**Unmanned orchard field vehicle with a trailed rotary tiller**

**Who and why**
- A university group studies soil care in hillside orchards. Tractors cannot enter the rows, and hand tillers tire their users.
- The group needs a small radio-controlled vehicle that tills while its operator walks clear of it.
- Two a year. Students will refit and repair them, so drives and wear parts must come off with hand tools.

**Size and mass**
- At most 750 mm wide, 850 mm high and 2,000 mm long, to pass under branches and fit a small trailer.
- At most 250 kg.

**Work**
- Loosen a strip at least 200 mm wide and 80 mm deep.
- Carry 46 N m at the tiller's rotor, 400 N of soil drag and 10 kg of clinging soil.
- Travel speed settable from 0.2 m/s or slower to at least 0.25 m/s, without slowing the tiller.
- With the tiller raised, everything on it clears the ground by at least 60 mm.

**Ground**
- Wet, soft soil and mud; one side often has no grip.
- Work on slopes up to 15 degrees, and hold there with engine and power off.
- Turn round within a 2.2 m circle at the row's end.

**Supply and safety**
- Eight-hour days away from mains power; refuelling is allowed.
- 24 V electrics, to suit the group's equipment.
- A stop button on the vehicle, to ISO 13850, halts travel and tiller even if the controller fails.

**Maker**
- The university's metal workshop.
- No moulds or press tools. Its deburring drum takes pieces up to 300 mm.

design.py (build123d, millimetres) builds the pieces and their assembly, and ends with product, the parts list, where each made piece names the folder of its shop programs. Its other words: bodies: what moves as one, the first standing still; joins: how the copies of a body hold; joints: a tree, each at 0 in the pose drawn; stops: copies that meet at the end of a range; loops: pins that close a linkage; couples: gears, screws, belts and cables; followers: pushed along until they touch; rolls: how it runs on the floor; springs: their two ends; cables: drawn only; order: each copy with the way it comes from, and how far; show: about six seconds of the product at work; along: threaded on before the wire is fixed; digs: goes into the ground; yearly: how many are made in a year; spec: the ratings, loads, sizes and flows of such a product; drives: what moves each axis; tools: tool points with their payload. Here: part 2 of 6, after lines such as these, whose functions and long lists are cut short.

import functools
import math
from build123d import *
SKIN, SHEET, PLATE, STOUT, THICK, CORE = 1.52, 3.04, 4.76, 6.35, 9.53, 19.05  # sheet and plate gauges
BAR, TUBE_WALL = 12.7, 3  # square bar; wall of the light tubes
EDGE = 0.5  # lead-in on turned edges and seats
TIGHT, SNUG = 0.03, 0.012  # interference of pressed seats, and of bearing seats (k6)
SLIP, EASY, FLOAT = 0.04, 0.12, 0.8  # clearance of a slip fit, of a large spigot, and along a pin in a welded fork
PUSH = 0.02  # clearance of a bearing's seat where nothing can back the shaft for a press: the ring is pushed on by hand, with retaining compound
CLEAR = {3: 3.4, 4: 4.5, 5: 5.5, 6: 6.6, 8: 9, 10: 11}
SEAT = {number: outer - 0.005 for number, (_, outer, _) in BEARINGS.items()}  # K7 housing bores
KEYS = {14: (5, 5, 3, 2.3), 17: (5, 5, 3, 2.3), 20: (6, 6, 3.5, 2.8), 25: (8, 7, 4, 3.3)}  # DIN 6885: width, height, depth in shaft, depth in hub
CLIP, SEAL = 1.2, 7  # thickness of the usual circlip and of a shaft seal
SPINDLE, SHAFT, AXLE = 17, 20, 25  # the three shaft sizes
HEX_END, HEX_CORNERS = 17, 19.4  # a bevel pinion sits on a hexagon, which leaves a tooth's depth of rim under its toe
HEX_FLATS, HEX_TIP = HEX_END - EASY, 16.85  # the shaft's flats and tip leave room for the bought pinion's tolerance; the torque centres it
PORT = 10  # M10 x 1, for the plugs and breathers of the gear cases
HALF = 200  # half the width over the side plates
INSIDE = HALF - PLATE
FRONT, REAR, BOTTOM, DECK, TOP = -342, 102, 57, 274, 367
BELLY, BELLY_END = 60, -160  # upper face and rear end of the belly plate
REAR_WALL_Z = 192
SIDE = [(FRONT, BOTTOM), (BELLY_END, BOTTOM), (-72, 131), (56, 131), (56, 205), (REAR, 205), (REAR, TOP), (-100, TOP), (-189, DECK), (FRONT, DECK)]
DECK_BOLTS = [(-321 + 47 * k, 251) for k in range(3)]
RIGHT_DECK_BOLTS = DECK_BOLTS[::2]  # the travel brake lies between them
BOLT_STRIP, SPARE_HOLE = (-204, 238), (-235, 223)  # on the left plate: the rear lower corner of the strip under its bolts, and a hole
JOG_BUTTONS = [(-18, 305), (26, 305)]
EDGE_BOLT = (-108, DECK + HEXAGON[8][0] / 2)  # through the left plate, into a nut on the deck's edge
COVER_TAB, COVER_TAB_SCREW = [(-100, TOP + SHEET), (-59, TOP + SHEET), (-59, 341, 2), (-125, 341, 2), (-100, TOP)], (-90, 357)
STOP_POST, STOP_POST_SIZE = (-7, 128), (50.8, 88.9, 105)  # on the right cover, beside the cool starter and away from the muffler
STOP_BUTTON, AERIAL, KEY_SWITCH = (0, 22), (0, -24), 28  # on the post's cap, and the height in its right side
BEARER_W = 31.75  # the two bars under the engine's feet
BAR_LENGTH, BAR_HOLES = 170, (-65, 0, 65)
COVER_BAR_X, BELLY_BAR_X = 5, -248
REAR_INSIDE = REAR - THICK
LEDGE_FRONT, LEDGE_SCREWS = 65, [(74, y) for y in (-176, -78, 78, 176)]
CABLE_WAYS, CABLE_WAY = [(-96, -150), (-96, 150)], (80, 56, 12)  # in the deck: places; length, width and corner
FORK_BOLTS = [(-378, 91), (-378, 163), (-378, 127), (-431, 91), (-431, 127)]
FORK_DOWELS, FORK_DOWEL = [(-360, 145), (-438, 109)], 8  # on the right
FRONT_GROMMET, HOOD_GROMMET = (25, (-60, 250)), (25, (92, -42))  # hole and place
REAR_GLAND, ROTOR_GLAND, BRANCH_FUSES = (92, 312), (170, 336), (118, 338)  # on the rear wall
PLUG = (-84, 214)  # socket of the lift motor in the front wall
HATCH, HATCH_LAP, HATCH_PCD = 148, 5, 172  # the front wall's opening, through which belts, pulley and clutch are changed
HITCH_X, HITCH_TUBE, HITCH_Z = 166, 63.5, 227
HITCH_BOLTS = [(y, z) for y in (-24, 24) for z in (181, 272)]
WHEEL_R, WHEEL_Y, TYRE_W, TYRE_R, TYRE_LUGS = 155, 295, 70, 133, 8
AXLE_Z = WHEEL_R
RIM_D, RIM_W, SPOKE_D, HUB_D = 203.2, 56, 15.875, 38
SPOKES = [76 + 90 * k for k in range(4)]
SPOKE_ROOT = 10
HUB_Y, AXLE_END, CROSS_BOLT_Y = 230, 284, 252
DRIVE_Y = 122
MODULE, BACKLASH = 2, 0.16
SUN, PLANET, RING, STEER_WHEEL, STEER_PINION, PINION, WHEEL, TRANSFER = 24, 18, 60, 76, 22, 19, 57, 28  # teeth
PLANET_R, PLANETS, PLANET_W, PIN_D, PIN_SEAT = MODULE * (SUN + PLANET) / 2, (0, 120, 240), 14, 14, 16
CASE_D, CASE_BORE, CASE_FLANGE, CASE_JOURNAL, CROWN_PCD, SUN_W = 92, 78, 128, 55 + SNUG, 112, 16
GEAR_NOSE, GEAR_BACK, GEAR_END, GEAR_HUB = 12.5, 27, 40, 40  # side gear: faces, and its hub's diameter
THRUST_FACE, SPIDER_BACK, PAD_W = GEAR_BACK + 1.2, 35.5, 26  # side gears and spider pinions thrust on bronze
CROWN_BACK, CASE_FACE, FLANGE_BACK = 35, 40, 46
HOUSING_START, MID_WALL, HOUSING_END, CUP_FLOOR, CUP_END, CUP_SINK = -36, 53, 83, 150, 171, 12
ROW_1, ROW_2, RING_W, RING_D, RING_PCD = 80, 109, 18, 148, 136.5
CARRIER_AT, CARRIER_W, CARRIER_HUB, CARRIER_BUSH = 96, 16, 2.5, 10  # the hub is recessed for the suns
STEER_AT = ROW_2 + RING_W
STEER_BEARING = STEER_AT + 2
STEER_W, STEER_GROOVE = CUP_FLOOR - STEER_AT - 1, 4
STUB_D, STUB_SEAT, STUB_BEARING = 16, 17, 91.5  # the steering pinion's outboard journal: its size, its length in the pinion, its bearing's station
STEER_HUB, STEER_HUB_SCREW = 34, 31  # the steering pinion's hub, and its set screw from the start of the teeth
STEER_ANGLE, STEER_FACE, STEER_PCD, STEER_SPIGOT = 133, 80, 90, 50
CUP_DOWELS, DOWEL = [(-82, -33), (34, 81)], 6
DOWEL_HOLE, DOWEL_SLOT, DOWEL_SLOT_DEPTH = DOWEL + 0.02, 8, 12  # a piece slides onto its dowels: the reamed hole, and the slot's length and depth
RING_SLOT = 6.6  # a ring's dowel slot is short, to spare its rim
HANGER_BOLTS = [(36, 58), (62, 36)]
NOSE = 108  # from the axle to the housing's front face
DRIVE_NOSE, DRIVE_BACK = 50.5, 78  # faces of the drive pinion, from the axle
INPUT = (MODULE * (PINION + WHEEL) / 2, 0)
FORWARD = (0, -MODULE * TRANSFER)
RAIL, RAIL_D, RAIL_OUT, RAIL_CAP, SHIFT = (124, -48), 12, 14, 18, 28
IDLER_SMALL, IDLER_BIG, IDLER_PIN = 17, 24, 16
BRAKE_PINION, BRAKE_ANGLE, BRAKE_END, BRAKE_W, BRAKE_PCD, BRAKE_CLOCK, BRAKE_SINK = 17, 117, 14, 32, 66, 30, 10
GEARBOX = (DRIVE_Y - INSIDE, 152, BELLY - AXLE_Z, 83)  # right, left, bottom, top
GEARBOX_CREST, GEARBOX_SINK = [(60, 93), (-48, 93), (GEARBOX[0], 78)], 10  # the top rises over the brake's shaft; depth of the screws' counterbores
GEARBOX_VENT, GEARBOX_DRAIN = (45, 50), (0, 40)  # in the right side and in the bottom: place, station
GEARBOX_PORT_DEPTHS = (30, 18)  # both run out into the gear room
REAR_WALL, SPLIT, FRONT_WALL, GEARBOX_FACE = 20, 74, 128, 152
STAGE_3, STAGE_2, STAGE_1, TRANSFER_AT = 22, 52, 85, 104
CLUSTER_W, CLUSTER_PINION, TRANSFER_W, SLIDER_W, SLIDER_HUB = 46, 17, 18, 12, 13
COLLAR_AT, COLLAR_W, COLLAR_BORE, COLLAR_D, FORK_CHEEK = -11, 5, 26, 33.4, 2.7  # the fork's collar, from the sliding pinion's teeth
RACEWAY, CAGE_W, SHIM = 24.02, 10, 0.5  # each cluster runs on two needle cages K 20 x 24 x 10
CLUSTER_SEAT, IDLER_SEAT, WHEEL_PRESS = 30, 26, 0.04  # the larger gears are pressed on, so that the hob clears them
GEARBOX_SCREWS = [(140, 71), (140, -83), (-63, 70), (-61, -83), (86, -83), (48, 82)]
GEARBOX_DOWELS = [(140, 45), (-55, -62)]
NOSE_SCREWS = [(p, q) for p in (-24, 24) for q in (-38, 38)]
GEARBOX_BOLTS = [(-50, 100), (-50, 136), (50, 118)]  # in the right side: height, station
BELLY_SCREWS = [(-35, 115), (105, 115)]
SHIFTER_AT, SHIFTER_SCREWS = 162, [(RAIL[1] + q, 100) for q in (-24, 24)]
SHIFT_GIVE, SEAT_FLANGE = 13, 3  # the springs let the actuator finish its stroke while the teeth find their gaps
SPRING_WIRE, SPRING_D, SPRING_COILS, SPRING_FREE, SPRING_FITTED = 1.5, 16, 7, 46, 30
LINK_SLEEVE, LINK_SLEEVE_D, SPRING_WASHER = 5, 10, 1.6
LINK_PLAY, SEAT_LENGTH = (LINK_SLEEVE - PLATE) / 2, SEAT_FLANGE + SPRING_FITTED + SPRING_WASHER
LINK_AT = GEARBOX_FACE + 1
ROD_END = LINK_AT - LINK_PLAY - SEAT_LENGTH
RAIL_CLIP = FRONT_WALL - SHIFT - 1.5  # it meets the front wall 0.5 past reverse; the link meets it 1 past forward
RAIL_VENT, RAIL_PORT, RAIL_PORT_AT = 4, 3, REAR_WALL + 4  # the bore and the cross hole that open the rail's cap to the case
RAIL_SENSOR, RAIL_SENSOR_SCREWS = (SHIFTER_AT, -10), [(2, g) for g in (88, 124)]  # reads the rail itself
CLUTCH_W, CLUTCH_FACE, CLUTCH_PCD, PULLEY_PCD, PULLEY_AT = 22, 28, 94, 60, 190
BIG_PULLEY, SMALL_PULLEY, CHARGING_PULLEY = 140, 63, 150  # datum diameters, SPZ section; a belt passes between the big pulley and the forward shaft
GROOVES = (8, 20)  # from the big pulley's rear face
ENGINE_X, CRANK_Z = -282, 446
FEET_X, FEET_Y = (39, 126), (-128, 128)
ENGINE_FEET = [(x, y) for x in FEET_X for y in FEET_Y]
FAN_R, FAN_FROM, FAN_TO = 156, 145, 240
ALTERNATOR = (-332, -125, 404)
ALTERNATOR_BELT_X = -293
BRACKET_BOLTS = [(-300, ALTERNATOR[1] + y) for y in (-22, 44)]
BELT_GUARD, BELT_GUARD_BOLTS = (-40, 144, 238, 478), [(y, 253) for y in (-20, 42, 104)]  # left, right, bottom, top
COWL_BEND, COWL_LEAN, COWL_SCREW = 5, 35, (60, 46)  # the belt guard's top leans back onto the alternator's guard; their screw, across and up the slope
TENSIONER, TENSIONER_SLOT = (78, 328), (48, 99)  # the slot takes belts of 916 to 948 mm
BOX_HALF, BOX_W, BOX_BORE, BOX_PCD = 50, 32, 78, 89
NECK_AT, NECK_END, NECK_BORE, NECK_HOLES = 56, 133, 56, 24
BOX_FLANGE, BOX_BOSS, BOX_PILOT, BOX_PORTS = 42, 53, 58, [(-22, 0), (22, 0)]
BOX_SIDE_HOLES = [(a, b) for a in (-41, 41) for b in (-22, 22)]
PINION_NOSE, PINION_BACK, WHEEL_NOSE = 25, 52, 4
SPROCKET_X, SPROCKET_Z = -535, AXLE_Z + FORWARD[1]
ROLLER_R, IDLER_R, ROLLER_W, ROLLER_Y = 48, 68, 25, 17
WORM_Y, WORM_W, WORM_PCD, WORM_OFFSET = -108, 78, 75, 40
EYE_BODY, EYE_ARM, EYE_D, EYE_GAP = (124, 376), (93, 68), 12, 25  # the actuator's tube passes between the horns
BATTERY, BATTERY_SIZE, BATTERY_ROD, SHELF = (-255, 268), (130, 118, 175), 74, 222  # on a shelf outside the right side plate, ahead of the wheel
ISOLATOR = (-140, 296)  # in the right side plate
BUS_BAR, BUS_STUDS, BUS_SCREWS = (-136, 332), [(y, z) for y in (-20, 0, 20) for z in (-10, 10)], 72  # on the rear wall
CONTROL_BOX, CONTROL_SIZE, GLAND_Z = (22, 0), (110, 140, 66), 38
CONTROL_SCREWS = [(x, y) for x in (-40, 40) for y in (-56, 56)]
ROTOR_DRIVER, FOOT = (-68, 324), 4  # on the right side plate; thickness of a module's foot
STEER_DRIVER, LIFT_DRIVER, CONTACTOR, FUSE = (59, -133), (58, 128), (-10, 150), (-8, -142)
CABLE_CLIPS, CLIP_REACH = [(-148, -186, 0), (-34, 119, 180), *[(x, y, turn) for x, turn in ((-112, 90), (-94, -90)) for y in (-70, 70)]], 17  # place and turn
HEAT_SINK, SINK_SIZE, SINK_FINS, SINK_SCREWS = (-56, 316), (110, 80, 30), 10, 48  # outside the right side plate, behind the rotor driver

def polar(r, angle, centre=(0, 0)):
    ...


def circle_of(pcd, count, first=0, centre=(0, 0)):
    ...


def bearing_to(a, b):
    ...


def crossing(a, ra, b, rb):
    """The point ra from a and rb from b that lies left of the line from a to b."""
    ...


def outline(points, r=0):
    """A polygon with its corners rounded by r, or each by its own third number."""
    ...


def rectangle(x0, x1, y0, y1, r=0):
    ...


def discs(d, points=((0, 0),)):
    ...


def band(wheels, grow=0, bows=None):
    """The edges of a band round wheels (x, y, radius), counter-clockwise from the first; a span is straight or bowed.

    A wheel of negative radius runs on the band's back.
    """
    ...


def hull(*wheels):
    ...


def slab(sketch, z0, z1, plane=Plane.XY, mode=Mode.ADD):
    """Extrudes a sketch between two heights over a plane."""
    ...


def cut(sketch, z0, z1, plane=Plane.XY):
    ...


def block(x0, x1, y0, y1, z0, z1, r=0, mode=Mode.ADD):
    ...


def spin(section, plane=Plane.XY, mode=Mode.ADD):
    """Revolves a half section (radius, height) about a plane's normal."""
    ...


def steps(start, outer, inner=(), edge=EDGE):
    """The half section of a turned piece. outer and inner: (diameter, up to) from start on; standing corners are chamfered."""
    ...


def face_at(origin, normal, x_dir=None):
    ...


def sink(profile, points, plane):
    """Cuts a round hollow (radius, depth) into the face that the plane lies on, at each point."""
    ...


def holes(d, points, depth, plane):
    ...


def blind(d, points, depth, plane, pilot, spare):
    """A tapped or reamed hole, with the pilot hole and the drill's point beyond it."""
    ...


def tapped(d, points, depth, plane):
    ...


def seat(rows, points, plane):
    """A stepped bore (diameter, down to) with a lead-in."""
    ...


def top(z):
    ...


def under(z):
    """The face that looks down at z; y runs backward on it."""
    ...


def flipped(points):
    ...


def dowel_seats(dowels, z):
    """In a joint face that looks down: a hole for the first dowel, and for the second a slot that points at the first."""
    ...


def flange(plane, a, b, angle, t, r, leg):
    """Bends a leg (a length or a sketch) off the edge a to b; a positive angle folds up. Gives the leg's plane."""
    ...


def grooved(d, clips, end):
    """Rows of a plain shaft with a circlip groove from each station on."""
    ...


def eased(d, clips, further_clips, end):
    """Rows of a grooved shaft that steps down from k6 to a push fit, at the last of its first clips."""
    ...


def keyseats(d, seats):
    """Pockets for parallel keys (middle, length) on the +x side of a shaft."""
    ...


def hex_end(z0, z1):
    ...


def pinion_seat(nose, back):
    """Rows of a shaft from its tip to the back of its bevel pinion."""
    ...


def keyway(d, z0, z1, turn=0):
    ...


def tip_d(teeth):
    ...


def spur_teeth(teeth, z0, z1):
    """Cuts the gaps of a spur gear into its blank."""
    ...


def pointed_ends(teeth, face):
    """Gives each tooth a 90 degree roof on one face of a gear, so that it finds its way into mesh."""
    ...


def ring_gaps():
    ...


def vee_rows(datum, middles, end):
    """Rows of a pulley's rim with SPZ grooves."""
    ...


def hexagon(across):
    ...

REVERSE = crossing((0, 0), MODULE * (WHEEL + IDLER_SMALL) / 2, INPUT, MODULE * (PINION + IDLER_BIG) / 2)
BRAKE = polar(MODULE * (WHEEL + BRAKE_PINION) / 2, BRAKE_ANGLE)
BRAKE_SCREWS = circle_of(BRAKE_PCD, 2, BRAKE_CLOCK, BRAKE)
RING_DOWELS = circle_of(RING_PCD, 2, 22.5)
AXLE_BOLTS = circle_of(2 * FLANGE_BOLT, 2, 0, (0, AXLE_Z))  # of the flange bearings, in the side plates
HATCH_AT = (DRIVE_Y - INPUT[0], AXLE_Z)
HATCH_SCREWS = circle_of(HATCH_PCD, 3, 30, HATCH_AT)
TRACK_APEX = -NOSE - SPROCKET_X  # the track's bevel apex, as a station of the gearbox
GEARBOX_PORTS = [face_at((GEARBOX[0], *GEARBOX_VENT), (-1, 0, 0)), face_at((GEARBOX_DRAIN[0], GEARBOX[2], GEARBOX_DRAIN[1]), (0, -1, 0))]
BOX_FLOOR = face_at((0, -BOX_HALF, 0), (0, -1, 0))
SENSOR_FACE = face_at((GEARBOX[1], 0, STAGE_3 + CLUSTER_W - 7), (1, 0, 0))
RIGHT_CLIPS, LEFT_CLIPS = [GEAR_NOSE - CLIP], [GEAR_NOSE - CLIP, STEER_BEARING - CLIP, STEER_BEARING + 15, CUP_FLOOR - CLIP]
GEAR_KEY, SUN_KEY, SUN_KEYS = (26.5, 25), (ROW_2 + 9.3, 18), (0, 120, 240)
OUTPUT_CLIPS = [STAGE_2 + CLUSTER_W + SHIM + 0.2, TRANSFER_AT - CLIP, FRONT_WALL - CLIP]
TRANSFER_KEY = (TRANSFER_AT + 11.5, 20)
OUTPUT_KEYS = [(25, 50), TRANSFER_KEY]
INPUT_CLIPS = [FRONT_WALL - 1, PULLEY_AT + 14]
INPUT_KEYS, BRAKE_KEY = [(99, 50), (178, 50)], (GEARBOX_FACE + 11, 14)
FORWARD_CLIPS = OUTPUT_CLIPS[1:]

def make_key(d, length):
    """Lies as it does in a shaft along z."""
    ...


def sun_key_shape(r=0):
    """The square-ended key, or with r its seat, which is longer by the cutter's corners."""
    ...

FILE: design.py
def make_sun_flange():
    """Closes the case, and carries the sun of row I on its hollow extension; the hob runs out in the neck."""
    end = ROW_1 + RING_W
    with BuildPart() as part:
        spin(steps(THRUST_FACE, [(CASE_BORE - SLIP, CASE_FACE), (CASE_FLANGE, FLANGE_BACK), (62, MID_WALL), (CASE_JOURNAL, MID_WALL + 11), (42, end - SUN_W), (tip_d(SUN), end)],
                   [(GEAR_HUB, GEAR_END + 0.5), (26, end)]))
        holes(CLEAR[8], circle_of(CROWN_PCD, 6), FLANGE_BACK - CASE_FACE, top(FLANGE_BACK))
        spur_teeth(SUN, end - SUN_W, end)
    return part.part


def make_cross_pin():
    with BuildPart() as part:
        spin(steps(1 - CASE_D / 2, [(PIN_D + TIGHT, CASE_D / 2 - 1)]))
    return part.part


def make_spider_pad():
    """A bronze thrust pad: flat behind the spider pinion, and round where it lies in the case's bore."""
    with BuildSketch() as section:
        Circle(CASE_BORE / 2 - 0.02)
        add(rectangle(SPIDER_BACK + 0.1, CASE_BORE, -PAD_W / 2, PAD_W / 2), mode=Mode.INTERSECT)
    with BuildPart() as part:
        slab(section.sketch, -PAD_W / 2, PAD_W / 2)
        holes(PIN_D + 0.5, [(0, 0)], 4, face_at((CASE_BORE / 2, 0, 0), (1, 0, 0)))
    return part.part


def axle_shaft(end, seats, sun_keys=()):
    with BuildPart() as part:
        spin(steps(8, [*seats, (AXLE - SLIP, end)]))
        keyseats(AXLE, [GEAR_KEY])
        for a in sun_keys:
            cut(sun_key_shape(1.7), AXLE / 2 - KEYS[AXLE][2], AXLE, face_at((0, 0, SUN_KEY[0]), (*polar(1, a), 0), (*polar(1, a + 90), 0)))
        holes(8.2, [(0, end - AXLE_END + CROSS_BOLT_Y)], AXLE, face_at((AXLE / 2, 0, 0), (1, 0, 0)))
    return part.part


def make_left_shaft():
    return axle_shaft(AXLE_END + DRIVE_Y, eased(AXLE, LEFT_CLIPS[:2], LEFT_CLIPS[2:], CUP_END + 1), SUN_KEYS)


def make_right_shaft():
    return axle_shaft(AXLE_END - DRIVE_Y, grooved(AXLE + SNUG, RIGHT_CLIPS, INSIDE - DRIVE_Y))


def make_ring_gear():
    """Its second dowel stands in a radial slot, since the steering gear's dowel holes move in the quench."""
    hole, slot = RING_DOWELS
    with BuildSketch() as dowel_slot:
        with Locations(slot):
            SlotOverall(RING_SLOT, DOWEL + SLIP, rotation=bearing_to(slot, hole))
    with BuildPart() as part:
        spin(steps(0, [(RING_D - EASY, RING_W)], [(MODULE * (RING - 2), RING_W)]))
        holes(CLEAR[5], circle_of(RING_PCD, 8), RING_W, top(RING_W))
        holes(DOWEL_HOLE, [hole], RING_W, top(RING_W))
        cut(dowel_slot.sketch, 0, RING_W)
        cut(ring_gaps(), 0, RING_W)
    return part.part


def make_carrier():
    with BuildPart() as part:
        spin(steps(0, [(112, CARRIER_W)], [(54, CARRIER_HUB), (28, CARRIER_HUB + CARRIER_BUSH), (54, CARRIER_W)]))
        holes(PIN_SEAT - TIGHT, [polar(PLANET_R, a) for a in PLANETS], CARRIER_W, top(CARRIER_W))
    return part.part


def make_planet_pin():
    reach = CARRIER_W / 2 + PLANET_W + 1.5
    with BuildPart() as part:
        spin(steps(-reach - 2.5, [*grooved(PIN_D, [-reach - 1], -CARRIER_W / 2), (PIN_SEAT, CARRIER_W / 2), *grooved(PIN_D, [reach], reach + 2.5)]))
    return part.part


def make_planet():
    with BuildPart() as part:
        spin(steps(0, [(tip_d(PLANET), PLANET_W)], [(20.02, PLANET_W)]))  # G6 raceway of the needle cage
        spur_teeth(PLANET, 0, PLANET_W)
    return part.part


def keyed_gear(teeth, z0, z1, rows, start, shaft, bore):
    with BuildPart() as part:
        spin(steps(start, rows, [(bore, rows[-1][1])]))
        keyway(shaft, start, rows[-1][1])
        spur_teeth(teeth, z0, z1)
    return part.part


def make_sun():
    """It slides onto three square-ended keys, each under a tooth: 86 MPa on their flanks at the rated steering torque, 132 at the peak."""
    face, end = RING_W - 1, STEER_BEARING - CLIP - ROW_2
    with BuildPart() as part:
        spin(steps(0, [(tip_d(SUN), face), (36, end)], [(AXLE + SLIP, end)]))
        for a in SUN_KEYS:
            keyway(AXLE, 0, end, a)
        spur_teeth(SUN, 0, face)
    return part.part


def make_steering_gear():
    """Carries ring II on two dowels, and turns on a 6205 bearing; the planets' pins run round in its groove."""
    lip = STEER_BEARING - STEER_AT
    with BuildPart() as part:
        spin(steps(0, [(tip_d(STEER_WHEEL), STEER_W)], [(44, lip), (SEAT[6205], lip + 15), (55, lip + 17.15), (SEAT[6205], STEER_W)], edge=0.6))
        cut(Face(Wire.make_circle(PLANET_R + 14.5), [Wire.make_circle(PLANET_R - 13.5)]), 0, STEER_GROOVE)
        tapped(5, circle_of(RING_PCD, 8), 14, under(0))
        blind(DOWEL, flipped(RING_DOWELS), 10, under(0), DOWEL - 0.2, 2)
        spur_teeth(STEER_WHEEL, 0, STEER_W)
    return part.part


def make_steering_pinion():
    """It slides onto the motor's keyed shaft, where a set screw holds it. Its 22 teeth leave 6.3 of rim over the keyway, 1.4 times a tooth's depth."""
    rows = [(STEER_HUB, 0), (tip_d(STEER_PINION), STEER_W), (STEER_HUB, 39.5)]
    gear = keyed_gear(STEER_PINION, 0, STEER_W, rows, -STUB_SEAT, SHAFT, SHAFT + SLIP)
    with BuildPart() as part:
        add(gear)
        holes(6, [(0, 0)], STEER_HUB / 2, face_at((0, STEER_HUB / 2, STEER_HUB_SCREW), (0, 1, 0)))
    return part.part


def make_pinion_stub():
    """The steering pinion's outboard journal; about the pinion's end."""
    with BuildPart() as part:
        spin(steps(-17.5, [(STUB_D, -2), (25, 0), (SHAFT + SLIP + TIGHT, STUB_SEAT - 3)]))
    return part.part


def make_steering_motor():
    half = STEER_FACE / 2
    with BuildPart() as part:
        block(-half, half, -half, half, 0, 8, 8)
        spin(steps(-4, [(STEER_SPIGOT, 0), (76, 58), (70, 62), (76, 128), (66, 143)], [(SHAFT + 0.2, 6), (30.4, 20), (0, 143)]))
        cut(discs(SHAFT + 0.2), 0, 6)
        cut(discs(30.4), 6, 8)
        block(-43, -30, -12, 12, 92, 122, 3)
        holes(CLEAR[6], circle_of(STEER_PCD, 4, 45), 8, top(8))
    return part.part


def make_steering_motor_shaft():
    with BuildPart() as part:
        spin(steps(-40, [(SHAFT, 6.1), (30, 19.9)]))
        with Locations((0, 0, -24)):
            add(make_key(SHAFT, 28))
    return part.part


def make_pinion_spacer():
    """Backs the drive pinion's bearing and centres the gearbox on the housing."""
    length = NOSE + 6 - DRIVE_BACK - 15
    with BuildPart() as part:
        spin(steps(0, [(52 - 2 * SLIP, length)], [(42, length)]))
    return part.part


# ================================================================ gearbox
def gearbox_outline():
    right, left, bottom, high = GEARBOX
    return outline([(right, bottom), (left, bottom), (left, high), *GEARBOX_CREST], 12)


def gearbox_room():
    waist = crossing((0, 0), 72, BRAKE, 30)
    return hull((0, 0, 63), (*FORWARD, 32), (*RAIL, 17), (*INPUT, 63), (*REVERSE, 30), (*BRAKE, 21.5), (*waist, -8))


def make_gearbox_rear():
    with BuildPart() as part:
        slab(gearbox_outline(), 0, SPLIT)
        cut(gearbox_room(), REAR_WALL, SPLIT)
        seat([(SEAT[6204], 14), (36, 16)], [INPUT], top(REAR_WALL))
        seat([(SEAT[6203], 12), (30, 14)], [BRAKE], top(REAR_WALL))
        holes(RAIL_D, [RAIL], REAR_WALL, top(REAR_WALL))
        holes(CLEAR[8], NOSE_SCREWS, REAR_WALL, top(REAR_WALL))
        holes(15, NOSE_SCREWS, 9, top(REAR_WALL))
        seat([(52, 6), (42, REAR_WALL)], [(0, 0)], under(0))
        seat([(RAIL_CAP, 4)], flipped([RAIL]), under(0))
        tapped(8, GEARBOX_SCREWS, 15, top(SPLIT))
        blind(DOWEL, GEARBOX_DOWELS, 10, top(SPLIT), DOWEL - 0.2, 2)
        holes(12, [(0, 0)], 15, SENSOR_FACE)
        for port, depth in zip(GEARBOX_PORTS, GEARBOX_PORT_DEPTHS):
            holes(PORT, [(0, 0)], depth, port)
    return part.part


def make_gearbox_front():
    wall = GEARBOX_FACE - FRONT_WALL
    with BuildPart() as part:
        slab(gearbox_outline(), SPLIT, GEARBOX_FACE)
        cut(gearbox_room(), SPLIT, FRONT_WALL)
        seat([(SEAT[6204], 14), (32, wall - SEAL)], flipped([FORWARD]), under(FRONT_WALL))
        seat([(SEAT[6203], 12), (27, wall - SEAL)], flipped([INPUT, BRAKE]), under(FRONT_WALL))
        seat([(SEAT[6204], 14), (32, 17)], [(0, 0)], under(FRONT_WALL))
        seat([(35, SEAL)], [FORWARD], top(GEARBOX_FACE))
        seat([(30, SEAL)], [INPUT, BRAKE], top(GEARBOX_FACE))
        seat([(22, SEAL), (RAIL_D, wall)], [RAIL], top(GEARBOX_FACE))
        holes(IDLER_PIN - TIGHT, [REVERSE], wall, top(GEARBOX_FACE))
        holes(CLEAR[8], GEARBOX_SCREWS, GEARBOX_FACE - SPLIT, top(GEARBOX_FACE))
        holes(15, GEARBOX_SCREWS, GEARBOX_SINK, top(GEARBOX_FACE))
        dowel_seats(GEARBOX_DOWELS, SPLIT)
        tapped(5, circle_of(CLUTCH_PCD, 3, 60, INPUT), 12, top(GEARBOX_FACE))
        tapped(4, BRAKE_SCREWS, 10, top(GEARBOX_FACE))
        tapped(8, [(q, -g) for q, g in GEARBOX_BOLTS], 14, face_at((GEARBOX[0], 0, 0), (-1, 0, 0)))
        tapped(4, SHIFTER_SCREWS + RAIL_SENSOR_SCREWS, 8, face_at((GEARBOX[1], 0, 0), (1, 0, 0)))
        tapped(6, BELLY_SCREWS, 11, face_at((0, GEARBOX[2], 0), (0, -1, 0)))
    return part.part


def make_output_shaft():
    """Its collar backs the pinion's bearing on one side and the output gear on the other."""
    nose, back = DRIVE_NOSE - NOSE, DRIVE_BACK - NOSE
    with BuildPart() as part:
        spin(steps(nose - 3, [*pinion_seat(nose, back), (SHAFT + SNUG, back + 15), (27, -2), *eased(SHAFT, OUTPUT_CLIPS, [], FRONT_WALL + 14)]))
        hex_end(nose, back + 0.3)
        keyseats(SHAFT, OUTPUT_KEYS)
    return part.part


def make_brake_shaft():
    """Its pinion is always in mesh with the cluster behind the shift, so the brake holds the wheels in gear and in neutral."""
    start, end = STAGE_2 + CLUSTER_W - SLIDER_W, STAGE_2 + CLUSTER_W
    with BuildPart() as part:
        spin(steps(REAR_WALL - 12, [(SPINDLE - PUSH, REAR_WALL), (22, start), (tip_d(BRAKE_PINION), end), (22, FRONT_WALL), (SPINDLE - PUSH, GEARBOX_FACE + 1), (BRAKE_END, GEARBOX_FACE + 21)]))
        spur_teeth(BRAKE_PINION, start, end)
        keyseats(BRAKE_END, [BRAKE_KEY])
    return part.part


def make_input_shaft():
    """Its rear end is the hardened raceway of the first cluster."""
    collar = STAGE_3 + CLUSTER_W + 0.3
    with BuildPart() as part:
        spin(steps(REAR_WALL - 14, [*grooved(SHAFT - PUSH, [REAR_WALL], collar)[:-1], (SHAFT + SNUG, collar), (27, collar + 2.5),
                                    *eased(SPINDLE, INPUT_CLIPS[:1], INPUT_CLIPS[1:], INPUT_CLIPS[-1] + 5)]))
        keyseats(SPINDLE, INPUT_KEYS)
    return part.part


def make_forward_shaft():
    """Its thicker middle runs in the seals, and is the shoulder of both bearings."""
    nose, back = TRACK_APEX - PINION_NOSE, TRACK_APEX - PINION_BACK
    with BuildPart() as part:
        spin(steps(FORWARD_CLIPS[0] - 3, [*grooved(SHAFT + SNUG, FORWARD_CLIPS, FRONT_WALL + 14), (AXLE, back - 14), (SHAFT - PUSH, back - 0.3), (HEX_CORNERS, nose - 0.5),
                                          *grooved(HEX_TIP, [nose], nose + 3)]))
        hex_end(back - 0.3, nose)
        keyseats(SHAFT, [TRANSFER_KEY])
    return part.part


def make_output_gear():
    rows = [(32, STAGE_3 + 1), (tip_d(WHEEL), STAGE_3 + 17), (32, STAGE_2 - 0.3)]
    return keyed_gear(WHEEL, STAGE_3 + 1, STAGE_3 + 17, rows, -2, SHAFT, SHAFT + SLIP)


def make_cluster_gear():
    """The raceway under the wheel is ground wider by as much as the wheel's press fit closes it."""
    bore = [(RACEWAY, CAGE_W + 1), (SHAFT + 1, CLUSTER_W - CAGE_W - 1), (RACEWAY + TIGHT, CLUSTER_W)]
    with BuildPart() as part:
        spin(steps(0, [(tip_d(PINION), CLUSTER_PINION), (32, CLUSTER_W - SLIDER_W), (CLUSTER_SEAT + WHEEL_PRESS, CLUSTER_W)], bore))
        spur_teeth(PINION, 0, CLUSTER_PINION)
    return part.part


def pressed_gear(teeth, bore, entry):
    with BuildPart() as part:
        spin(steps(0, [(tip_d(teeth), SLIDER_W)], [(bore, SLIDER_W)]))
        spur_teeth(teeth, 0, SLIDER_W)
        pointed_ends(teeth, entry)
    return part.part


def make_cluster_wheel():
    return pressed_gear(WHEEL, CLUSTER_SEAT, top(SLIDER_W))


def make_idler_wheel():
    return pressed_gear(IDLER_BIG, IDLER_SEAT, under(0))


def make_transfer_gear():
    return keyed_gear(TRANSFER, 0, TRANSFER_W, [(tip_d(TRANSFER), TRANSFER_W), (34, FRONT_WALL - CLIP - TRANSFER_AT)], 0, SHAFT, SHAFT + SLIP)


def make_sliding_pinion():
    half = KEYS[SPINDLE][0] / 2 + 0.05
    with BuildPart() as part:
        spin(steps(-SLIDER_HUB, [(COLLAR_BORE + TIGHT, COLLAR_AT + COLLAR_W), (COLLAR_BORE + 1, 0), (tip_d(PINION), SLIDER_W)], [(SPINDLE + 0.08, SLIDER_W)]))
        spur_teeth(PINION, 0, SLIDER_W)
        for face in (under(0), top(SLIDER_W)):
            pointed_ends(PINION, face)
        cut(rectangle(0, SPINDLE / 2 + KEYS[SPINDLE][3], -half, half), -SLIDER_HUB, SLIDER_W)
    return part.part


def make_shift_collar():
    """Pressed on the sliding pinion's hub once its teeth are pointed."""
    with BuildPart() as part:
        spin(steps(0, [(COLLAR_D, COLLAR_W)], [(COLLAR_BORE, COLLAR_W)], edge=0.2))
    return part.part


def make_reverse_idler():
    end = FRONT_WALL - STAGE_1 - 0.3
    with BuildPart() as part:
        spin(steps(0, [(tip_d(IDLER_SMALL), SLIDER_W - 1), (28, SHIFT), (IDLER_SEAT + WHEEL_PRESS, end)], [(18, end)]))
        spur_teeth(IDLER_SMALL, 0, SLIDER_W - 1)
    return part.part


def make_idler_pin():
    with BuildPart() as part:
        spin(steps(-3.3, [(22, -0.3), (IDLER_PIN, GEARBOX_FACE - STAGE_1 - 1)]))
    return part.part


def make_shift_rail():
    """Its rear end is vented, so that it traps no grease in its cap."""
    depth = RAIL_OUT + RAIL_PORT_AT + RAIL_VENT / 2
    with BuildPart() as part:
        spin(steps(-RAIL_OUT, grooved(RAIL_D - 0.05, [RAIL_CLIP], LINK_AT)))
        tapped(5, [(0, 0)], 11, top(LINK_AT))
        sink([(RAIL_VENT / 2, 0), (RAIL_VENT / 2, depth), (0, depth + 0.3 * RAIL_VENT)], [(0, 0)], under(-RAIL_OUT))
        holes(RAIL_PORT, [(0, 0)], RAIL_D, face_at((RAIL_D / 2, 0, RAIL_PORT_AT), (1, 0, 0)))
    return part.part


def make_rail_cap():
    """Closes the gearbox over the rail's rear end."""
    with BuildPart() as part:
        spin(steps(-4, [(RAIL_CAP + 2 * TIGHT, RAIL_OUT + 2)], [(RAIL_D + 1, RAIL_OUT + 0.6), (0, RAIL_OUT + 2)], edge=0.3))
    return part.part


def make_shift_fork():
    """Bronze; it straddles the plain collar on the sliding pinion's hub."""
    shaft = math.dist(RAIL, INPUT)
    with BuildPart() as part:
        block(-13, shaft - 11, -CORE / 2, CORE / 2, -FORK_CHEEK, COLLAR_W + FORK_CHEEK)
        cut(discs(COLLAR_BORE + 1.6, [(shaft, 0)]), -FORK_CHEEK, COLLAR_W + FORK_CHEEK)
        block(shaft - COLLAR_D / 2 - 0.5, shaft, -CORE / 2, CORE / 2, -0.2, COLLAR_W + 0.2, mode=Mode.SUBTRACT)
        cut(discs(RAIL_D), -FORK_CHEEK, COLLAR_W + FORK_CHEEK)
        holes(6, [(0, -COLLAR_W / 2)], 13, face_at((-13, 0, 0), (-1, 0, 0)))
    return part.part


def make_shift_link():
    """From the rail to the eye between the springs, and up to the sensor's rod; its screw is sunk, to stay clear of the pulley."""
    eye, tip = [(p - RAIL[0], q - RAIL[1]) for p, q in ((SHIFTER_AT, RAIL[1]), RAIL_SENSOR)]
    with BuildPart() as part:
        slab(outline([(-10, -10, 9), (eye[0] + 10, -10, 9), (tip[0] + 7, tip[1] + 7, 6), (tip[0] - 7, tip[1] + 7, 6), (eye[0] - 10, 10, 5), (-10, 10, 9)]), 0, PLATE)
        sink([(5.6, 0), (CLEAR[5] / 2, 2.85), (CLEAR[5] / 2, PLATE)], [(0, 0)], top(PLATE))
        cut(discs(LINK_SLEEVE_D + 0.3, [eye]), 0, PLATE)
        cut(discs(CLEAR[4], [tip]), 0, PLATE)
    return part.part


def make_spring_seat():
    """Two clamp the sleeve in the shift link's eye; each carries a spring and its washer, and its shoulder ends their travel."""
    with BuildPart() as part:
        spin(steps(0, [(18, SEAT_FLANGE), (12, SEAT_FLANGE + SPRING_FITTED + LINK_PLAY - SHIFT_GIVE), (8, SEAT_LENGTH)], edge=0.3))
        cut(discs(5.2), 0, SEAT_LENGTH)
    return part.part


def make_shift_spring():
    with BuildPart() as part:
        spin(steps(0, [(SPRING_D, SPRING_FITTED)], [(SPRING_D - 2 * SPRING_WIRE, SPRING_FITTED)], edge=0))
    return part.part

def make_shift_actuator():
    """About its rod; z runs forward from the rod's end."""
    foot = GEARBOX[1] - SHIFTER_AT
    screws = [(q - RAIL[1], g - ROD_END) for q, g in SHIFTER_SCREWS]
    with BuildPart() as part:
        block(foot, -foot, -17, 17, -100, -4, 4)
        block(foot, foot + 4, -30, 30, screws[0][1] - 8, screws[0][1] + 8)
        cut(discs(10.1), -52, 0)
        holes(CLEAR[4], screws, 4, face_at((foot + 4, 0, 0), (1, 0, 0)))
    return part.part


def make_shift_actuator_rod():
    with BuildPart() as part:
        spin(steps(-51.8, [(10, 0)], [(0, -18), (5, 0)], edge=0))
    return part.part


def make_rail_sensor():
    """About its rod, by the gearbox's stations."""
    foot = GEARBOX[1] - RAIL_SENSOR[0]
    screws = [(q - RAIL_SENSOR[1], g) for q, g in RAIL_SENSOR_SCREWS]
    with BuildPart() as part:
        block(foot, 7, -7, 7, SPLIT + 6, GEARBOX_FACE - 3, 2)
        block(foot, foot + FOOT, 0, screws[0][0] + 5, screws[0][1] - 6, screws[1][1] + 6)
        cut(discs(7.1), LINK_AT - 64, GEARBOX_FACE)
        holes(CLEAR[4], screws, FOOT, face_at((foot + FOOT, 0, 0), (1, 0, 0)))
    return part.part


def make_rail_sensor_rod():
    with BuildPart() as part:
        spin(steps(-62, [(7, 0)], [(0, -10), (4, 0)], edge=0))
    return part.part


def make_brake():
    """Magnet, springs and plates of the spring-applied brake."""
    with BuildPart() as part:
        spin(steps(0, [(75, BRAKE_W)], [(24.4, 4), (52.4, 10), (24.4, BRAKE_W)]))
        holes(CLEAR[4], circle_of(BRAKE_PCD, 2, BRAKE_CLOCK), BRAKE_W, top(BRAKE_W))
        holes(8, circle_of(BRAKE_PCD, 2, BRAKE_CLOCK), BRAKE_SINK, top(BRAKE_W))
    return part.part


def make_brake_disc():
    with BuildPart() as part:
        spin(steps(1, [(24, 4.1), (52, 9.9), (24, 20)], [(BRAKE_END + SLIP, 20)]))
        keyway(BRAKE_END, 1, 20)
    return part.part


def make_clutch():
    """The clutch's field, which stands still."""
    with BuildPart() as part:
        spin(steps(0, [(104, 5), (82, CLUTCH_W)], [(42.4, 12), (34.4, CLUTCH_W)]))
        holes(CLEAR[5], circle_of(CLUTCH_PCD, 3, 60), 5, top(5))
    return part.part


def make_clutch_rotor():
    """Keyed to the input shaft; its sleeve carries the armature's bearing."""
    end = INPUT_CLIPS[-1] - GEARBOX_FACE
    with BuildPart() as part:
        spin(steps(2, [(42, 11.8), (34, CLUTCH_W + 0.2), (80, CLUTCH_FACE), (25, 40.1), (32, 47.9), (25, end)], [(SPINDLE + SLIP, end)]))
        keyway(SPINDLE, 2, end)
    return part.part


def make_clutch_armature():
    """Carries the pulley, and runs free on its own bearing until the field draws it against the rotor."""
    face, end = PULLEY_AT - GEARBOX_FACE, INPUT_CLIPS[-1] - GEARBOX_FACE
    with BuildPart() as part:
        spin(steps(CLUTCH_FACE, [(80, face), (40, end)], [(25.1, 40), (32.1, 48), (25.1, end)]))
        holes(6, circle_of(PULLEY_PCD, 3, 60), 9, top(face))
    return part.part


def make_gearbox_pulley():
    width = sum(GROOVES)
    with BuildPart() as part:
        spin(steps(0, vee_rows(BIG_PULLEY, GROOVES, width), [(40, 9), (116, width)]))
        holes(CLEAR[6], circle_of(PULLEY_PCD, 3, 60), 9, top(9))
    return part.part


def make_engine_pulley():
    """z runs forward from the engine's face; the bore fits its 25 mm keyed shaft."""
    first, charging = NOSE + PULLEY_AT + ENGINE_X, ENGINE_X - ALTERNATOR_BELT_X
    end = first + sum(GROOVES)
    with BuildPart() as part:
        spin(steps(3, vee_rows(CHARGING_PULLEY, [charging], charging + 6) + vee_rows(SMALL_PULLEY, [first + z for z in GROOVES], end), [(AXLE, end)]))
        keyway(AXLE, 3, end)
    return part.part


def vee_belt(wheels):
    """SPZ belt on pulleys (x, y, datum radius)."""
    path = Wire(band(wheels))
    start = Plane(origin=path @ 0, x_dir=(0, 0, 1), z_dir=path % 0)
    with BuildPart() as part:
        sweep(start.location * outline([(-4.85, 2), (4.85, 2), (2.3, -6), (-2.3, -6)]), path)
    return part.part


def make_drive_belt():
    return vee_belt([(0, 0, SMALL_PULLEY / 2), (-TENSIONER[0], TENSIONER[1] - CRANK_Z, -ROLLER_R - 2), (INPUT[0] - DRIVE_Y, AXLE_Z - CRANK_Z, BIG_PULLEY / 2)])


def make_alternator_belt():
    return vee_belt([(0, 0, CHARGING_PULLEY / 2), (-ALTERNATOR[1], ALTERNATOR[2] - CRANK_Z, SMALL_PULLEY / 2)])


def make_speed_sensor():
    with BuildPart() as part:
        spin(steps(-16, [(12, 0), (11, 14)], edge=0))
        slab(hexagon(17), 0, 4)
    return part.part


# ================================================================ bevel box
def make_bevel_box():
    neck = face_at((0, NECK_AT, 0), (0, 1, 0))
    with BuildPart() as part:
        block(-BOX_HALF, BOX_HALF, -BOX_HALF, NECK_AT, -BOX_W, BOX_W, 3)
        for face in (top(BOX_W), under(-BOX_W)):
            seat([(BOX_BORE, BOX_W)], [(0, 0)], face)
            tapped(6, circle_of(BOX_PCD, 4, 45), 16, face)
        seat([(NECK_BORE, NECK_AT - 24)], [(0, 0)], neck)
        tapped(6, neck_holes(), 14, neck)
        holes(PORT, BOX_PORTS, 23, BOX_FLOOR)
        for way in (-1, 1):
            tapped(8, BOX_SIDE_HOLES, 13, face_at((way * BOX_HALF, 0, 0), (way, 0, 0)))
    return part.part


def neck_holes():
    return [(a, b) for a in (-NECK_HOLES, NECK_HOLES) for b in (-NECK_HOLES, NECK_HOLES)]


def make_box_cover():
    with BuildPart() as part:
        spin(steps(BOX_W - 3, [(BOX_BORE - 2 * SLIP, BOX_W), (2 * BOX_HALF, BOX_FLANGE), (BOX_PILOT, BOX_BOSS)], [(68, BOX_W), (SEAT[6005], BOX_W + 12), (36, BOX_BOSS - SEAL), (40, BOX_BOSS)]))
        holes(CLEAR[6], circle_of(BOX_PCD, 4, 45), BOX_FLANGE - BOX_W, top(BOX_FLANGE))
    return part.part


def make_box_neck():
    start = PINION_BACK
    with BuildPart() as part:
        spin(steps(start, [(NECK_BORE - 2 * SLIP, NECK_AT), (82, NECK_AT + 8), (56, start + 19), (42, NECK_END - 12), (82, NECK_END)],
                   [(SEAT[6204], start + 14), (30, NECK_END - 3 - SEAL), (35, NECK_END - 3), (50, NECK_END)]))
        holes(CLEAR[6], neck_holes(), 8, top(NECK_AT + 8))
        holes(8, neck_holes(), 12, top(NECK_END))
        cut(Sketch([rectangle(-30, 30, y, y + 10) for y in (BOX_W, -BOX_W - 10)]), NECK_END - 12, NECK_END)
    return part.part


# ================================================================ wheels
def make_wheel_hub():
    """z runs outward from the vehicle's middle."""
    end = WHEEL_Y + 17
    with BuildPart() as part:
        spin(outline([(0, end), (10, end), (HUB_D / 2, end - 5), (HUB_D / 2, HUB_Y + EDGE), (HUB_D / 2 - EDGE, HUB_Y), (AXLE / 2 + EDGE, HUB_Y), (AXLE / 2, HUB_Y + EDGE),
                      (AXLE / 2, AXLE_END + 1), (0, AXLE_END + 1)]))
        holes(8.2, [(0, CROSS_BOLT_Y)], HUB_D, face_at((HUB_D / 2, 0, 0), (1, 0, 0)))
        for a in SPOKES[:2]:
            holes(16, [(0, 0)], HUB_D, face_at((*polar(HUB_D / 2, a), WHEEL_Y), (*polar(1, a), 0), (0, 0, 1)))
    return part.part


def make_spoke():
    with BuildPart() as part:
        slab(discs(SPOKE_D), SPOKE_ROOT, math.sqrt((RIM_D / 2 - PLATE) ** 2 - (SPOKE_D / 2) ** 2))
    return part.part


def make_rim():
    with BuildPart() as part:
        spin(steps(-RIM_W / 2, [(RIM_D, RIM_W / 2)], [(RIM_D - 2 * PLATE, RIM_W / 2)], edge=0))
    return part.part


def make_tyre():
    """Its tread is directional: it is bonded to the right rim the other way round, so that both run alike."""
    half, bore = TYRE_W / 2, RIM_D / 2 + 0.1  # room for the bond
    with BuildPart() as part:
        spin(outline([(bore, -RIM_W / 2), (bore + 8, 3 - half, 6), (TYRE_R, 3 - half, 10), (TYRE_R, half - 3, 10), (bore + 8, half - 3, 6), (bore, RIM_W / 2)]))
        for side in (1, -1):
            foot, crest = [(-8, -4), (-46, half), (-2, half), (26, -4)], [(0, -1), (-33, half - 3), (-14, half - 3), (17, -1)]
            rings = [Wire.make_polygon([(r, a + 12, z * side) for a, z in shape]) for r, shape in ((TYRE_R - 16, foot), (WHEEL_R, crest))]
            lug = Solid.make_loft(rings, ruled=True) & Solid.make_cylinder(WHEEL_R - 0.02, 2 * TYRE_W, Plane.XY.offset(-TYRE_W))
            add([Rot(0, 0, 360 / TYRE_LUGS * (k + (side < 0) / 2) - 3) * lug for k in range(TYRE_LUGS)])
    return part.part


# ================================================================ body; side plates and forks are drawn as seen from the left
def gearbox_bolts():
    return [(-NOSE - g, AXLE_Z + q) for q, g in GEARBOX_BOLTS]


def rotor_driver_screws():
    return circle_of(88, 2, 0, ROTOR_DRIVER)


def heat_sink_screws():
    return circle_of(SINK_SCREWS, 2, 0, HEAT_SINK)


def branch_fuse_screws():
    return circle_of(60, 2, 0, BRANCH_FUSES)


def bus_bar_screws():
    return circle_of(BUS_SCREWS, 2, 0, BUS_BAR)


def side_plate(more):
    with BuildPart() as part:
        slab(outline(SIDE), 0, PLATE)
        cut(hull((0, AXLE_Z, 15), (0, 100, 15)), 0, PLATE)  # the axle comes in from below
        for d, points in [(CLEAR[8], AXLE_BOLTS), *more]:
            cut(discs(d, points), 0, PLATE)
    return part.part


def make_left_plate():
    return side_plate([(CLEAR[10], DECK_BOLTS), (CLEAR[8], [EDGE_BOLT]), (12.3, JOG_BUTTONS), (5, [SPARE_HOLE, COVER_TAB_SCREW])])


def make_bolt_strip():
    with BuildPart() as part:
        block(FRONT, BOLT_STRIP[0], BOLT_STRIP[1], DECK, 0, SKIN, 2)
        cut(discs(CLEAR[10], DECK_BOLTS), 0, SKIN)
    return part.part


def make_right_plate():
    return side_plate([(CLEAR[10], RIGHT_DECK_BOLTS), (CLEAR[8], gearbox_bolts()), (26, [(-NOSE - GEARBOX_VENT[1], AXLE_Z + GEARBOX_VENT[0])]), (22.5, [ISOLATOR]),
                       (4, rotor_driver_screws() + heat_sink_screws())])


def make_front_wall():
    """x is the vehicle's y, as seen from behind."""
    with BuildPart() as part:
        block(-INSIDE, INSIDE, BOTTOM, DECK, 0, PLATE)
        cut(hull((DRIVE_Y, SPROCKET_Z, 15), (DRIVE_Y, 0, 15)), 0, PLATE)  # for the forward shaft
        cut(discs(HATCH, [HATCH_AT]), 0, PLATE)
        cut(discs(5, HATCH_SCREWS), 0, PLATE)
        cut(discs(20.3, [PLUG]), 0, PLATE)
        cut(discs(FRONT_GROMMET[0], FRONT_GROMMET[1:]), 0, PLATE)  # for the alternator's conduit
        cut(discs(CLEAR[6], BELT_GUARD_BOLTS), 0, PLATE)
    return part.part


def make_belt_hatch():
    """As seen from behind."""
    with BuildPart() as part:
        slab(hull(*[wheel for p in HATCH_SCREWS for wheel in ((*p, 9), (*HATCH_AT, HATCH / 2 + HATCH_LAP))]), 0, SHEET)
        cut(discs(CLEAR[5], HATCH_SCREWS), 0, SHEET)
    return part.part


def make_rear_wall():
    with BuildPart() as part:
        block(-INSIDE, INSIDE, REAR_WALL_Z, TOP, 0, THICK)
        cut(discs(20, [REAR_GLAND]), 0, THICK)  # M20 x 1.5 and M25 x 1.5, for the glands of the tiller's cables
        cut(discs(25, [ROTOR_GLAND]), 0, THICK)
        cut(discs(4, branch_fuse_screws() + bus_bar_screws()), 0, THICK)
        cut(discs(10, [(0, HITCH_Z)]), 0, THICK)  # vents the hitch tube
    return part.part


def make_deck_ledge():
    """Carries the deck's rear edge, and stiffens the rear wall behind the hitch."""
    with BuildPart() as part:
        block(LEDGE_FRONT, REAR_INSIDE, -INSIDE, INSIDE, 0, THICK)
        cut(discs(6, LEDGE_SCREWS), 0, THICK)
    return part.part


def bearer(half):
    with BuildPart() as part:
        block(-BEARER_W / 2, BEARER_W / 2, -half, half, 0, CORE)
        holes(10, [(0, y) for y in FEET_Y], CORE, top(CORE))
    return part.part


def make_front_bearer():
    """Welded under the deck, between its flanges."""
    return bearer(INSIDE - 17)


def make_rear_bearer():
    """Welded between the side plates."""
    return bearer(INSIDE)


def make_corner_rib():
    """Leads the right fork's load from the front wall into the side plate."""
    with BuildPart() as part:
        slab(outline([(0, -50), (12, -50), (43, -12), (43, 0), (8, 0), (0, -8)]), 0, STOUT)
    return part.part


def make_hanger():
    """Holds the differential's left end; about the axle."""
    with BuildPart() as part:
        slab(outline([(22, 42, 6), (56, 20, 6), (REAR_INSIDE, REAR_WALL_Z - AXLE_Z + 2), (REAR_INSIDE, 98), (22, 72, 6)]), 0, STOUT)
        cut(discs(CLEAR[8], HANGER_BOLTS), 0, STOUT)
    return part.part


def make_screw_bar():
    with BuildPart() as part:
        block(-BAR_LENGTH / 2, BAR_LENGTH / 2, -BAR / 2, BAR / 2, 0, BAR)
        holes(6, [(x, 0) for x in BAR_HOLES], BAR, top(BAR))
    return part.part


def make_fork_bracket():
    with BuildPart() as part:
        slab(outline([(FRONT, 74), (FRONT, 177), (-392, 177, 6), (-448, 142, 6), (-448, 74, 6)]), 0, THICK)
        cut(discs(10, FORK_BOLTS), 0, THICK)
        cut(discs(FORK_DOWEL, FORK_DOWELS), 0, THICK)
    return part.part


def make_left_fork():
    with BuildPart() as part:
        slab(outline([(FRONT - 7, 62), (FRONT - 7, 178), (SPROCKET_X - 40, 178, 6), (SPROCKET_X - 40, 62, 14)]), 0, STOUT)
        cut(discs(CLEAR[10], FORK_BOLTS), 0, STOUT)
        sink([(6.72, 0), (CLEAR[6] / 2, 3.42), (CLEAR[6] / 2, STOUT)], circle_of(WORM_PCD, 4, 45, (SPROCKET_X, SPROCKET_Z)), top(STOUT))
    return part.part


def make_right_fork():
    centre = (SPROCKET_X, SPROCKET_Z)
    with BuildPart() as part:
        slab(outline([(FRONT - 7, 62), (FRONT - 7, 178), (-400, 178), (SPROCKET_X - 48, SPROCKET_Z + 48, 12), (SPROCKET_X - 48, SPROCKET_Z - 48, 12), (-480, SPROCKET_Z - 48)]), 0, STOUT)
        cut(discs(CLEAR[10], FORK_BOLTS), 0, STOUT)
        cut(discs(FORK_DOWEL + 0.02, FORK_DOWELS), 0, STOUT)
        cut(discs(BOX_PILOT + EASY, [centre]), 0, STOUT)
        cut(discs(CLEAR[6], circle_of(BOX_PCD, 4, 45, centre)), 0, STOUT)
    return part.part


def make_hitch_tube():
    half, bore = HITCH_TUBE / 2, HITCH_TUBE / 2 - TUBE_WALL
    with BuildPart() as part:
        block(-half, half, -half, half, 0, HITCH_X - REAR, 6)
        block(-bore, bore, -bore, bore, 0, HITCH_X - REAR, 6 - TUBE_WALL, Mode.SUBTRACT)
    return part.part


def make_hitch_plate():
    with BuildPart() as part:
        block(-54, 54, 146, 284, 0, THICK, 6)
        cut(discs(10, HITCH_BOLTS), 0, THICK)
    return part.part


def make_actuator_lug():
    """About the actuator's rear eye."""
    wall = REAR - EYE_BODY[0]
    with BuildPart() as part:
        slab(outline([(wall, -52), (wall + 12, -52), (18, -8, 12), (12, 17, 12), (wall + 4, 17, 12), (wall + 4, -12), (wall, -12)]), 0, STOUT)
        cut(discs(EYE_D + 0.2), 0, STOUT)
    return part.part


def deck_holes():
    """Tapped holes for the electrics: name and places."""
    ends = lambda at, reach: [(at[0], at[1] + y) for y in (-reach, reach)]
    return {"control": [(CONTROL_BOX[0] + x, CONTROL_BOX[1] + y) for x, y in CONTROL_SCREWS], "steer": ends(STEER_DRIVER, 42), "lift": ends(LIFT_DRIVER, 48),
            "contactor": [(CONTACTOR[0] + x, CONTACTOR[1]) for x in (-22, 22)], "fuse": ends(FUSE, 30), "clip": [polar(CLIP_REACH, 90 + turn, at) for *at, turn in CABLE_CLIPS]}


def cable_way(grow=0):
    length, width, corner = CABLE_WAY
    return rectangle(-length / 2 - grow, length / 2 + grow, -width / 2 - grow, width / 2 + grow, corner + grow)


def make_deck():
    """Its underside is z = 0. It goes in with 1.5 to spare: the left flange is drawn to its side plate, and the gap on the right is shimmed."""
    front, r = FRONT + PLATE + 0.5, 5
    left, right = INSIDE - PLATE - r, INSIDE - SKIN - PLATE - r
    flange_end, edge = DECK_BOLTS[-1][0] + 18, INSIDE - 1
    half = lambda bend: [(front, bend), (flange_end, bend), (flange_end, bend - 6), (flange_end + 8, bend - 6), (flange_end + 8, edge), (REAR_INSIDE - 1, edge)]
    with BuildPart() as part:
        slab(outline(half(right) + flipped(half(left))[::-1]), 0, PLATE)
        flange(Plane.XY, (front, -left), (flange_end, -left), -90, PLATE, r, 25)
        flange(Plane.XY, (flange_end, right), (front, right), -90, PLATE, r, 25)
        block(front - 10, -296, -46, 104, 0, PLATE, 8, Mode.SUBTRACT)  # for the belts
        cut(Sketch([Pos(*p) * cable_way() for p in CABLE_WAYS]), 0, PLATE)
        cut(discs(CLEAR[10], [(ENGINE_X + x, y) for x, y in ENGINE_FEET]), 0, PLATE)
        cut(discs(CLEAR[8], BRACKET_BOLTS), 0, PLATE)
        cut(discs(CLEAR[6], LEDGE_SCREWS), 0, PLATE)
        cut(discs(4, [p for points in deck_holes().values() for p in points]), 0, PLATE)
        for way, bolts in ((-1, DECK_BOLTS), (1, RIGHT_DECK_BOLTS)):
            holes(CLEAR[10], [(x, way * (DECK - PLATE - z)) for x, z in bolts], SKIN + PLATE, face_at((0, way * INSIDE, 0), (0, way, 0)))
    return part.part


def make_deck_shim():
    """Drops over the deck's two right bolts; it is cut from the gauge that fills the gap."""
    (front, z), (rear, _) = RIGHT_DECK_BOLTS
    with BuildPart() as part:
        block(front - 12, rear + 16, z - 11, DECK, 0, SKIN, 2)
        for x in (front, rear):
            cut(hull((x, z, CLEAR[10] / 2), (x, z - 20, CLEAR[10] / 2)), 0, SKIN)
    return part.part


def belly_screws():
    return [(BELLY_BAR_X + x, BAR / 2 - INSIDE) for x in BAR_HOLES] + [(-NOSE - g, DRIVE_Y - p) for p, g in BELLY_SCREWS]


def battery_rods():
    return [(BATTERY[0] + x, BATTERY[1]) for x in (-BATTERY_ROD, BATTERY_ROD)]


def make_belly_plate():
    with BuildPart() as part:
        block(FRONT + PLATE + 1, BELLY_END, 0.5 - INSIDE, INSIDE - 0.5, 0, SHEET, 3)
        cut(discs(CLEAR[6], belly_screws()), 0, SHEET)
    return part.part


def cover_screws():
    return [(COVER_BAR_X + x, way * (INSIDE - BAR / 2)) for way in (-1, 1) for x in BAR_HOLES] + [(REAR_INSIDE - BAR / 2, y) for y in BAR_HOLES]


def cover_half():
    """Each half slides out sideways from under the starter. The seam is."""
    notch, seam = ENGINE_X + FAN_TO + 4, 0.3
    slab(outline([(REAR, seam), (REAR, HALF, 2), (-100, HALF, 2), (-100, 146, 2), (notch, 146, 10), (notch, seam)]), 0, SHEET)
    cut(discs(CLEAR[6], [p for p in cover_screws() if p[1] >= 0]), 0, SHEET)


def make_left_cover():
    with BuildPart() as part:
        cover_half()
    return part.part


def make_right_cover():
    with BuildPart() as part:
        cover_half()
        cut(Pos(*STOP_POST) * post_section(TUBE_WALL), 0, SHEET)  # for the leads into the stop post
    return part.part


def make_cover_tab():
    """Welded to the left cover's edge; it holds its front corner to the side plate."""
    with BuildPart() as part:
        slab(outline(COVER_TAB), 0, SKIN)
        cut(discs(CLEAR[5], [COVER_TAB_SCREW]), 0, SKIN)
    return part.part


def post_section(inset=0):
    x, y, _ = STOP_POST_SIZE
    return rectangle(inset - x / 2, x / 2 - inset, inset - y / 2, y / 2 - inset, 6 - inset)


def post_side():
    return face_at((0, STOP_POST_SIZE[1] / 2, KEY_SWITCH), (0, 1, 0), (0, 0, 1))


def make_stop_post():
    """A short rectangular tube for the switches, welded all round on the right cover; its first mode, near 175 Hz, lies far above the engine's 60."""
    with BuildPart() as part:
        slab(post_section(), 0, STOP_POST_SIZE[2])
        cut(post_section(TUBE_WALL), 0, STOP_POST_SIZE[2])
        holes(22.5, [(0, 0)], TUBE_WALL, post_side())
    return part.part


def make_post_cap():
    with BuildPart() as part:
        slab(post_section(1), 0, SHEET)
        cut(discs(22.5, [STOP_BUTTON]), 0, SHEET)
        cut(discs(12.3, [AERIAL]), 0, SHEET)
    return part.part


def cowl_face():
    """Where the two guards lie on each other, about their screw."""
    back, up = polar(1, 180 - COWL_LEAN)
    x, z = polar(COWL_SCREW[1], 90 - COWL_LEAN, polar(COWL_BEND, 180 - COWL_LEAN, (FRONT + COWL_BEND, BELT_GUARD[3])))
    return face_at((x, COWL_SCREW[0], z), (back, 0, up)).location
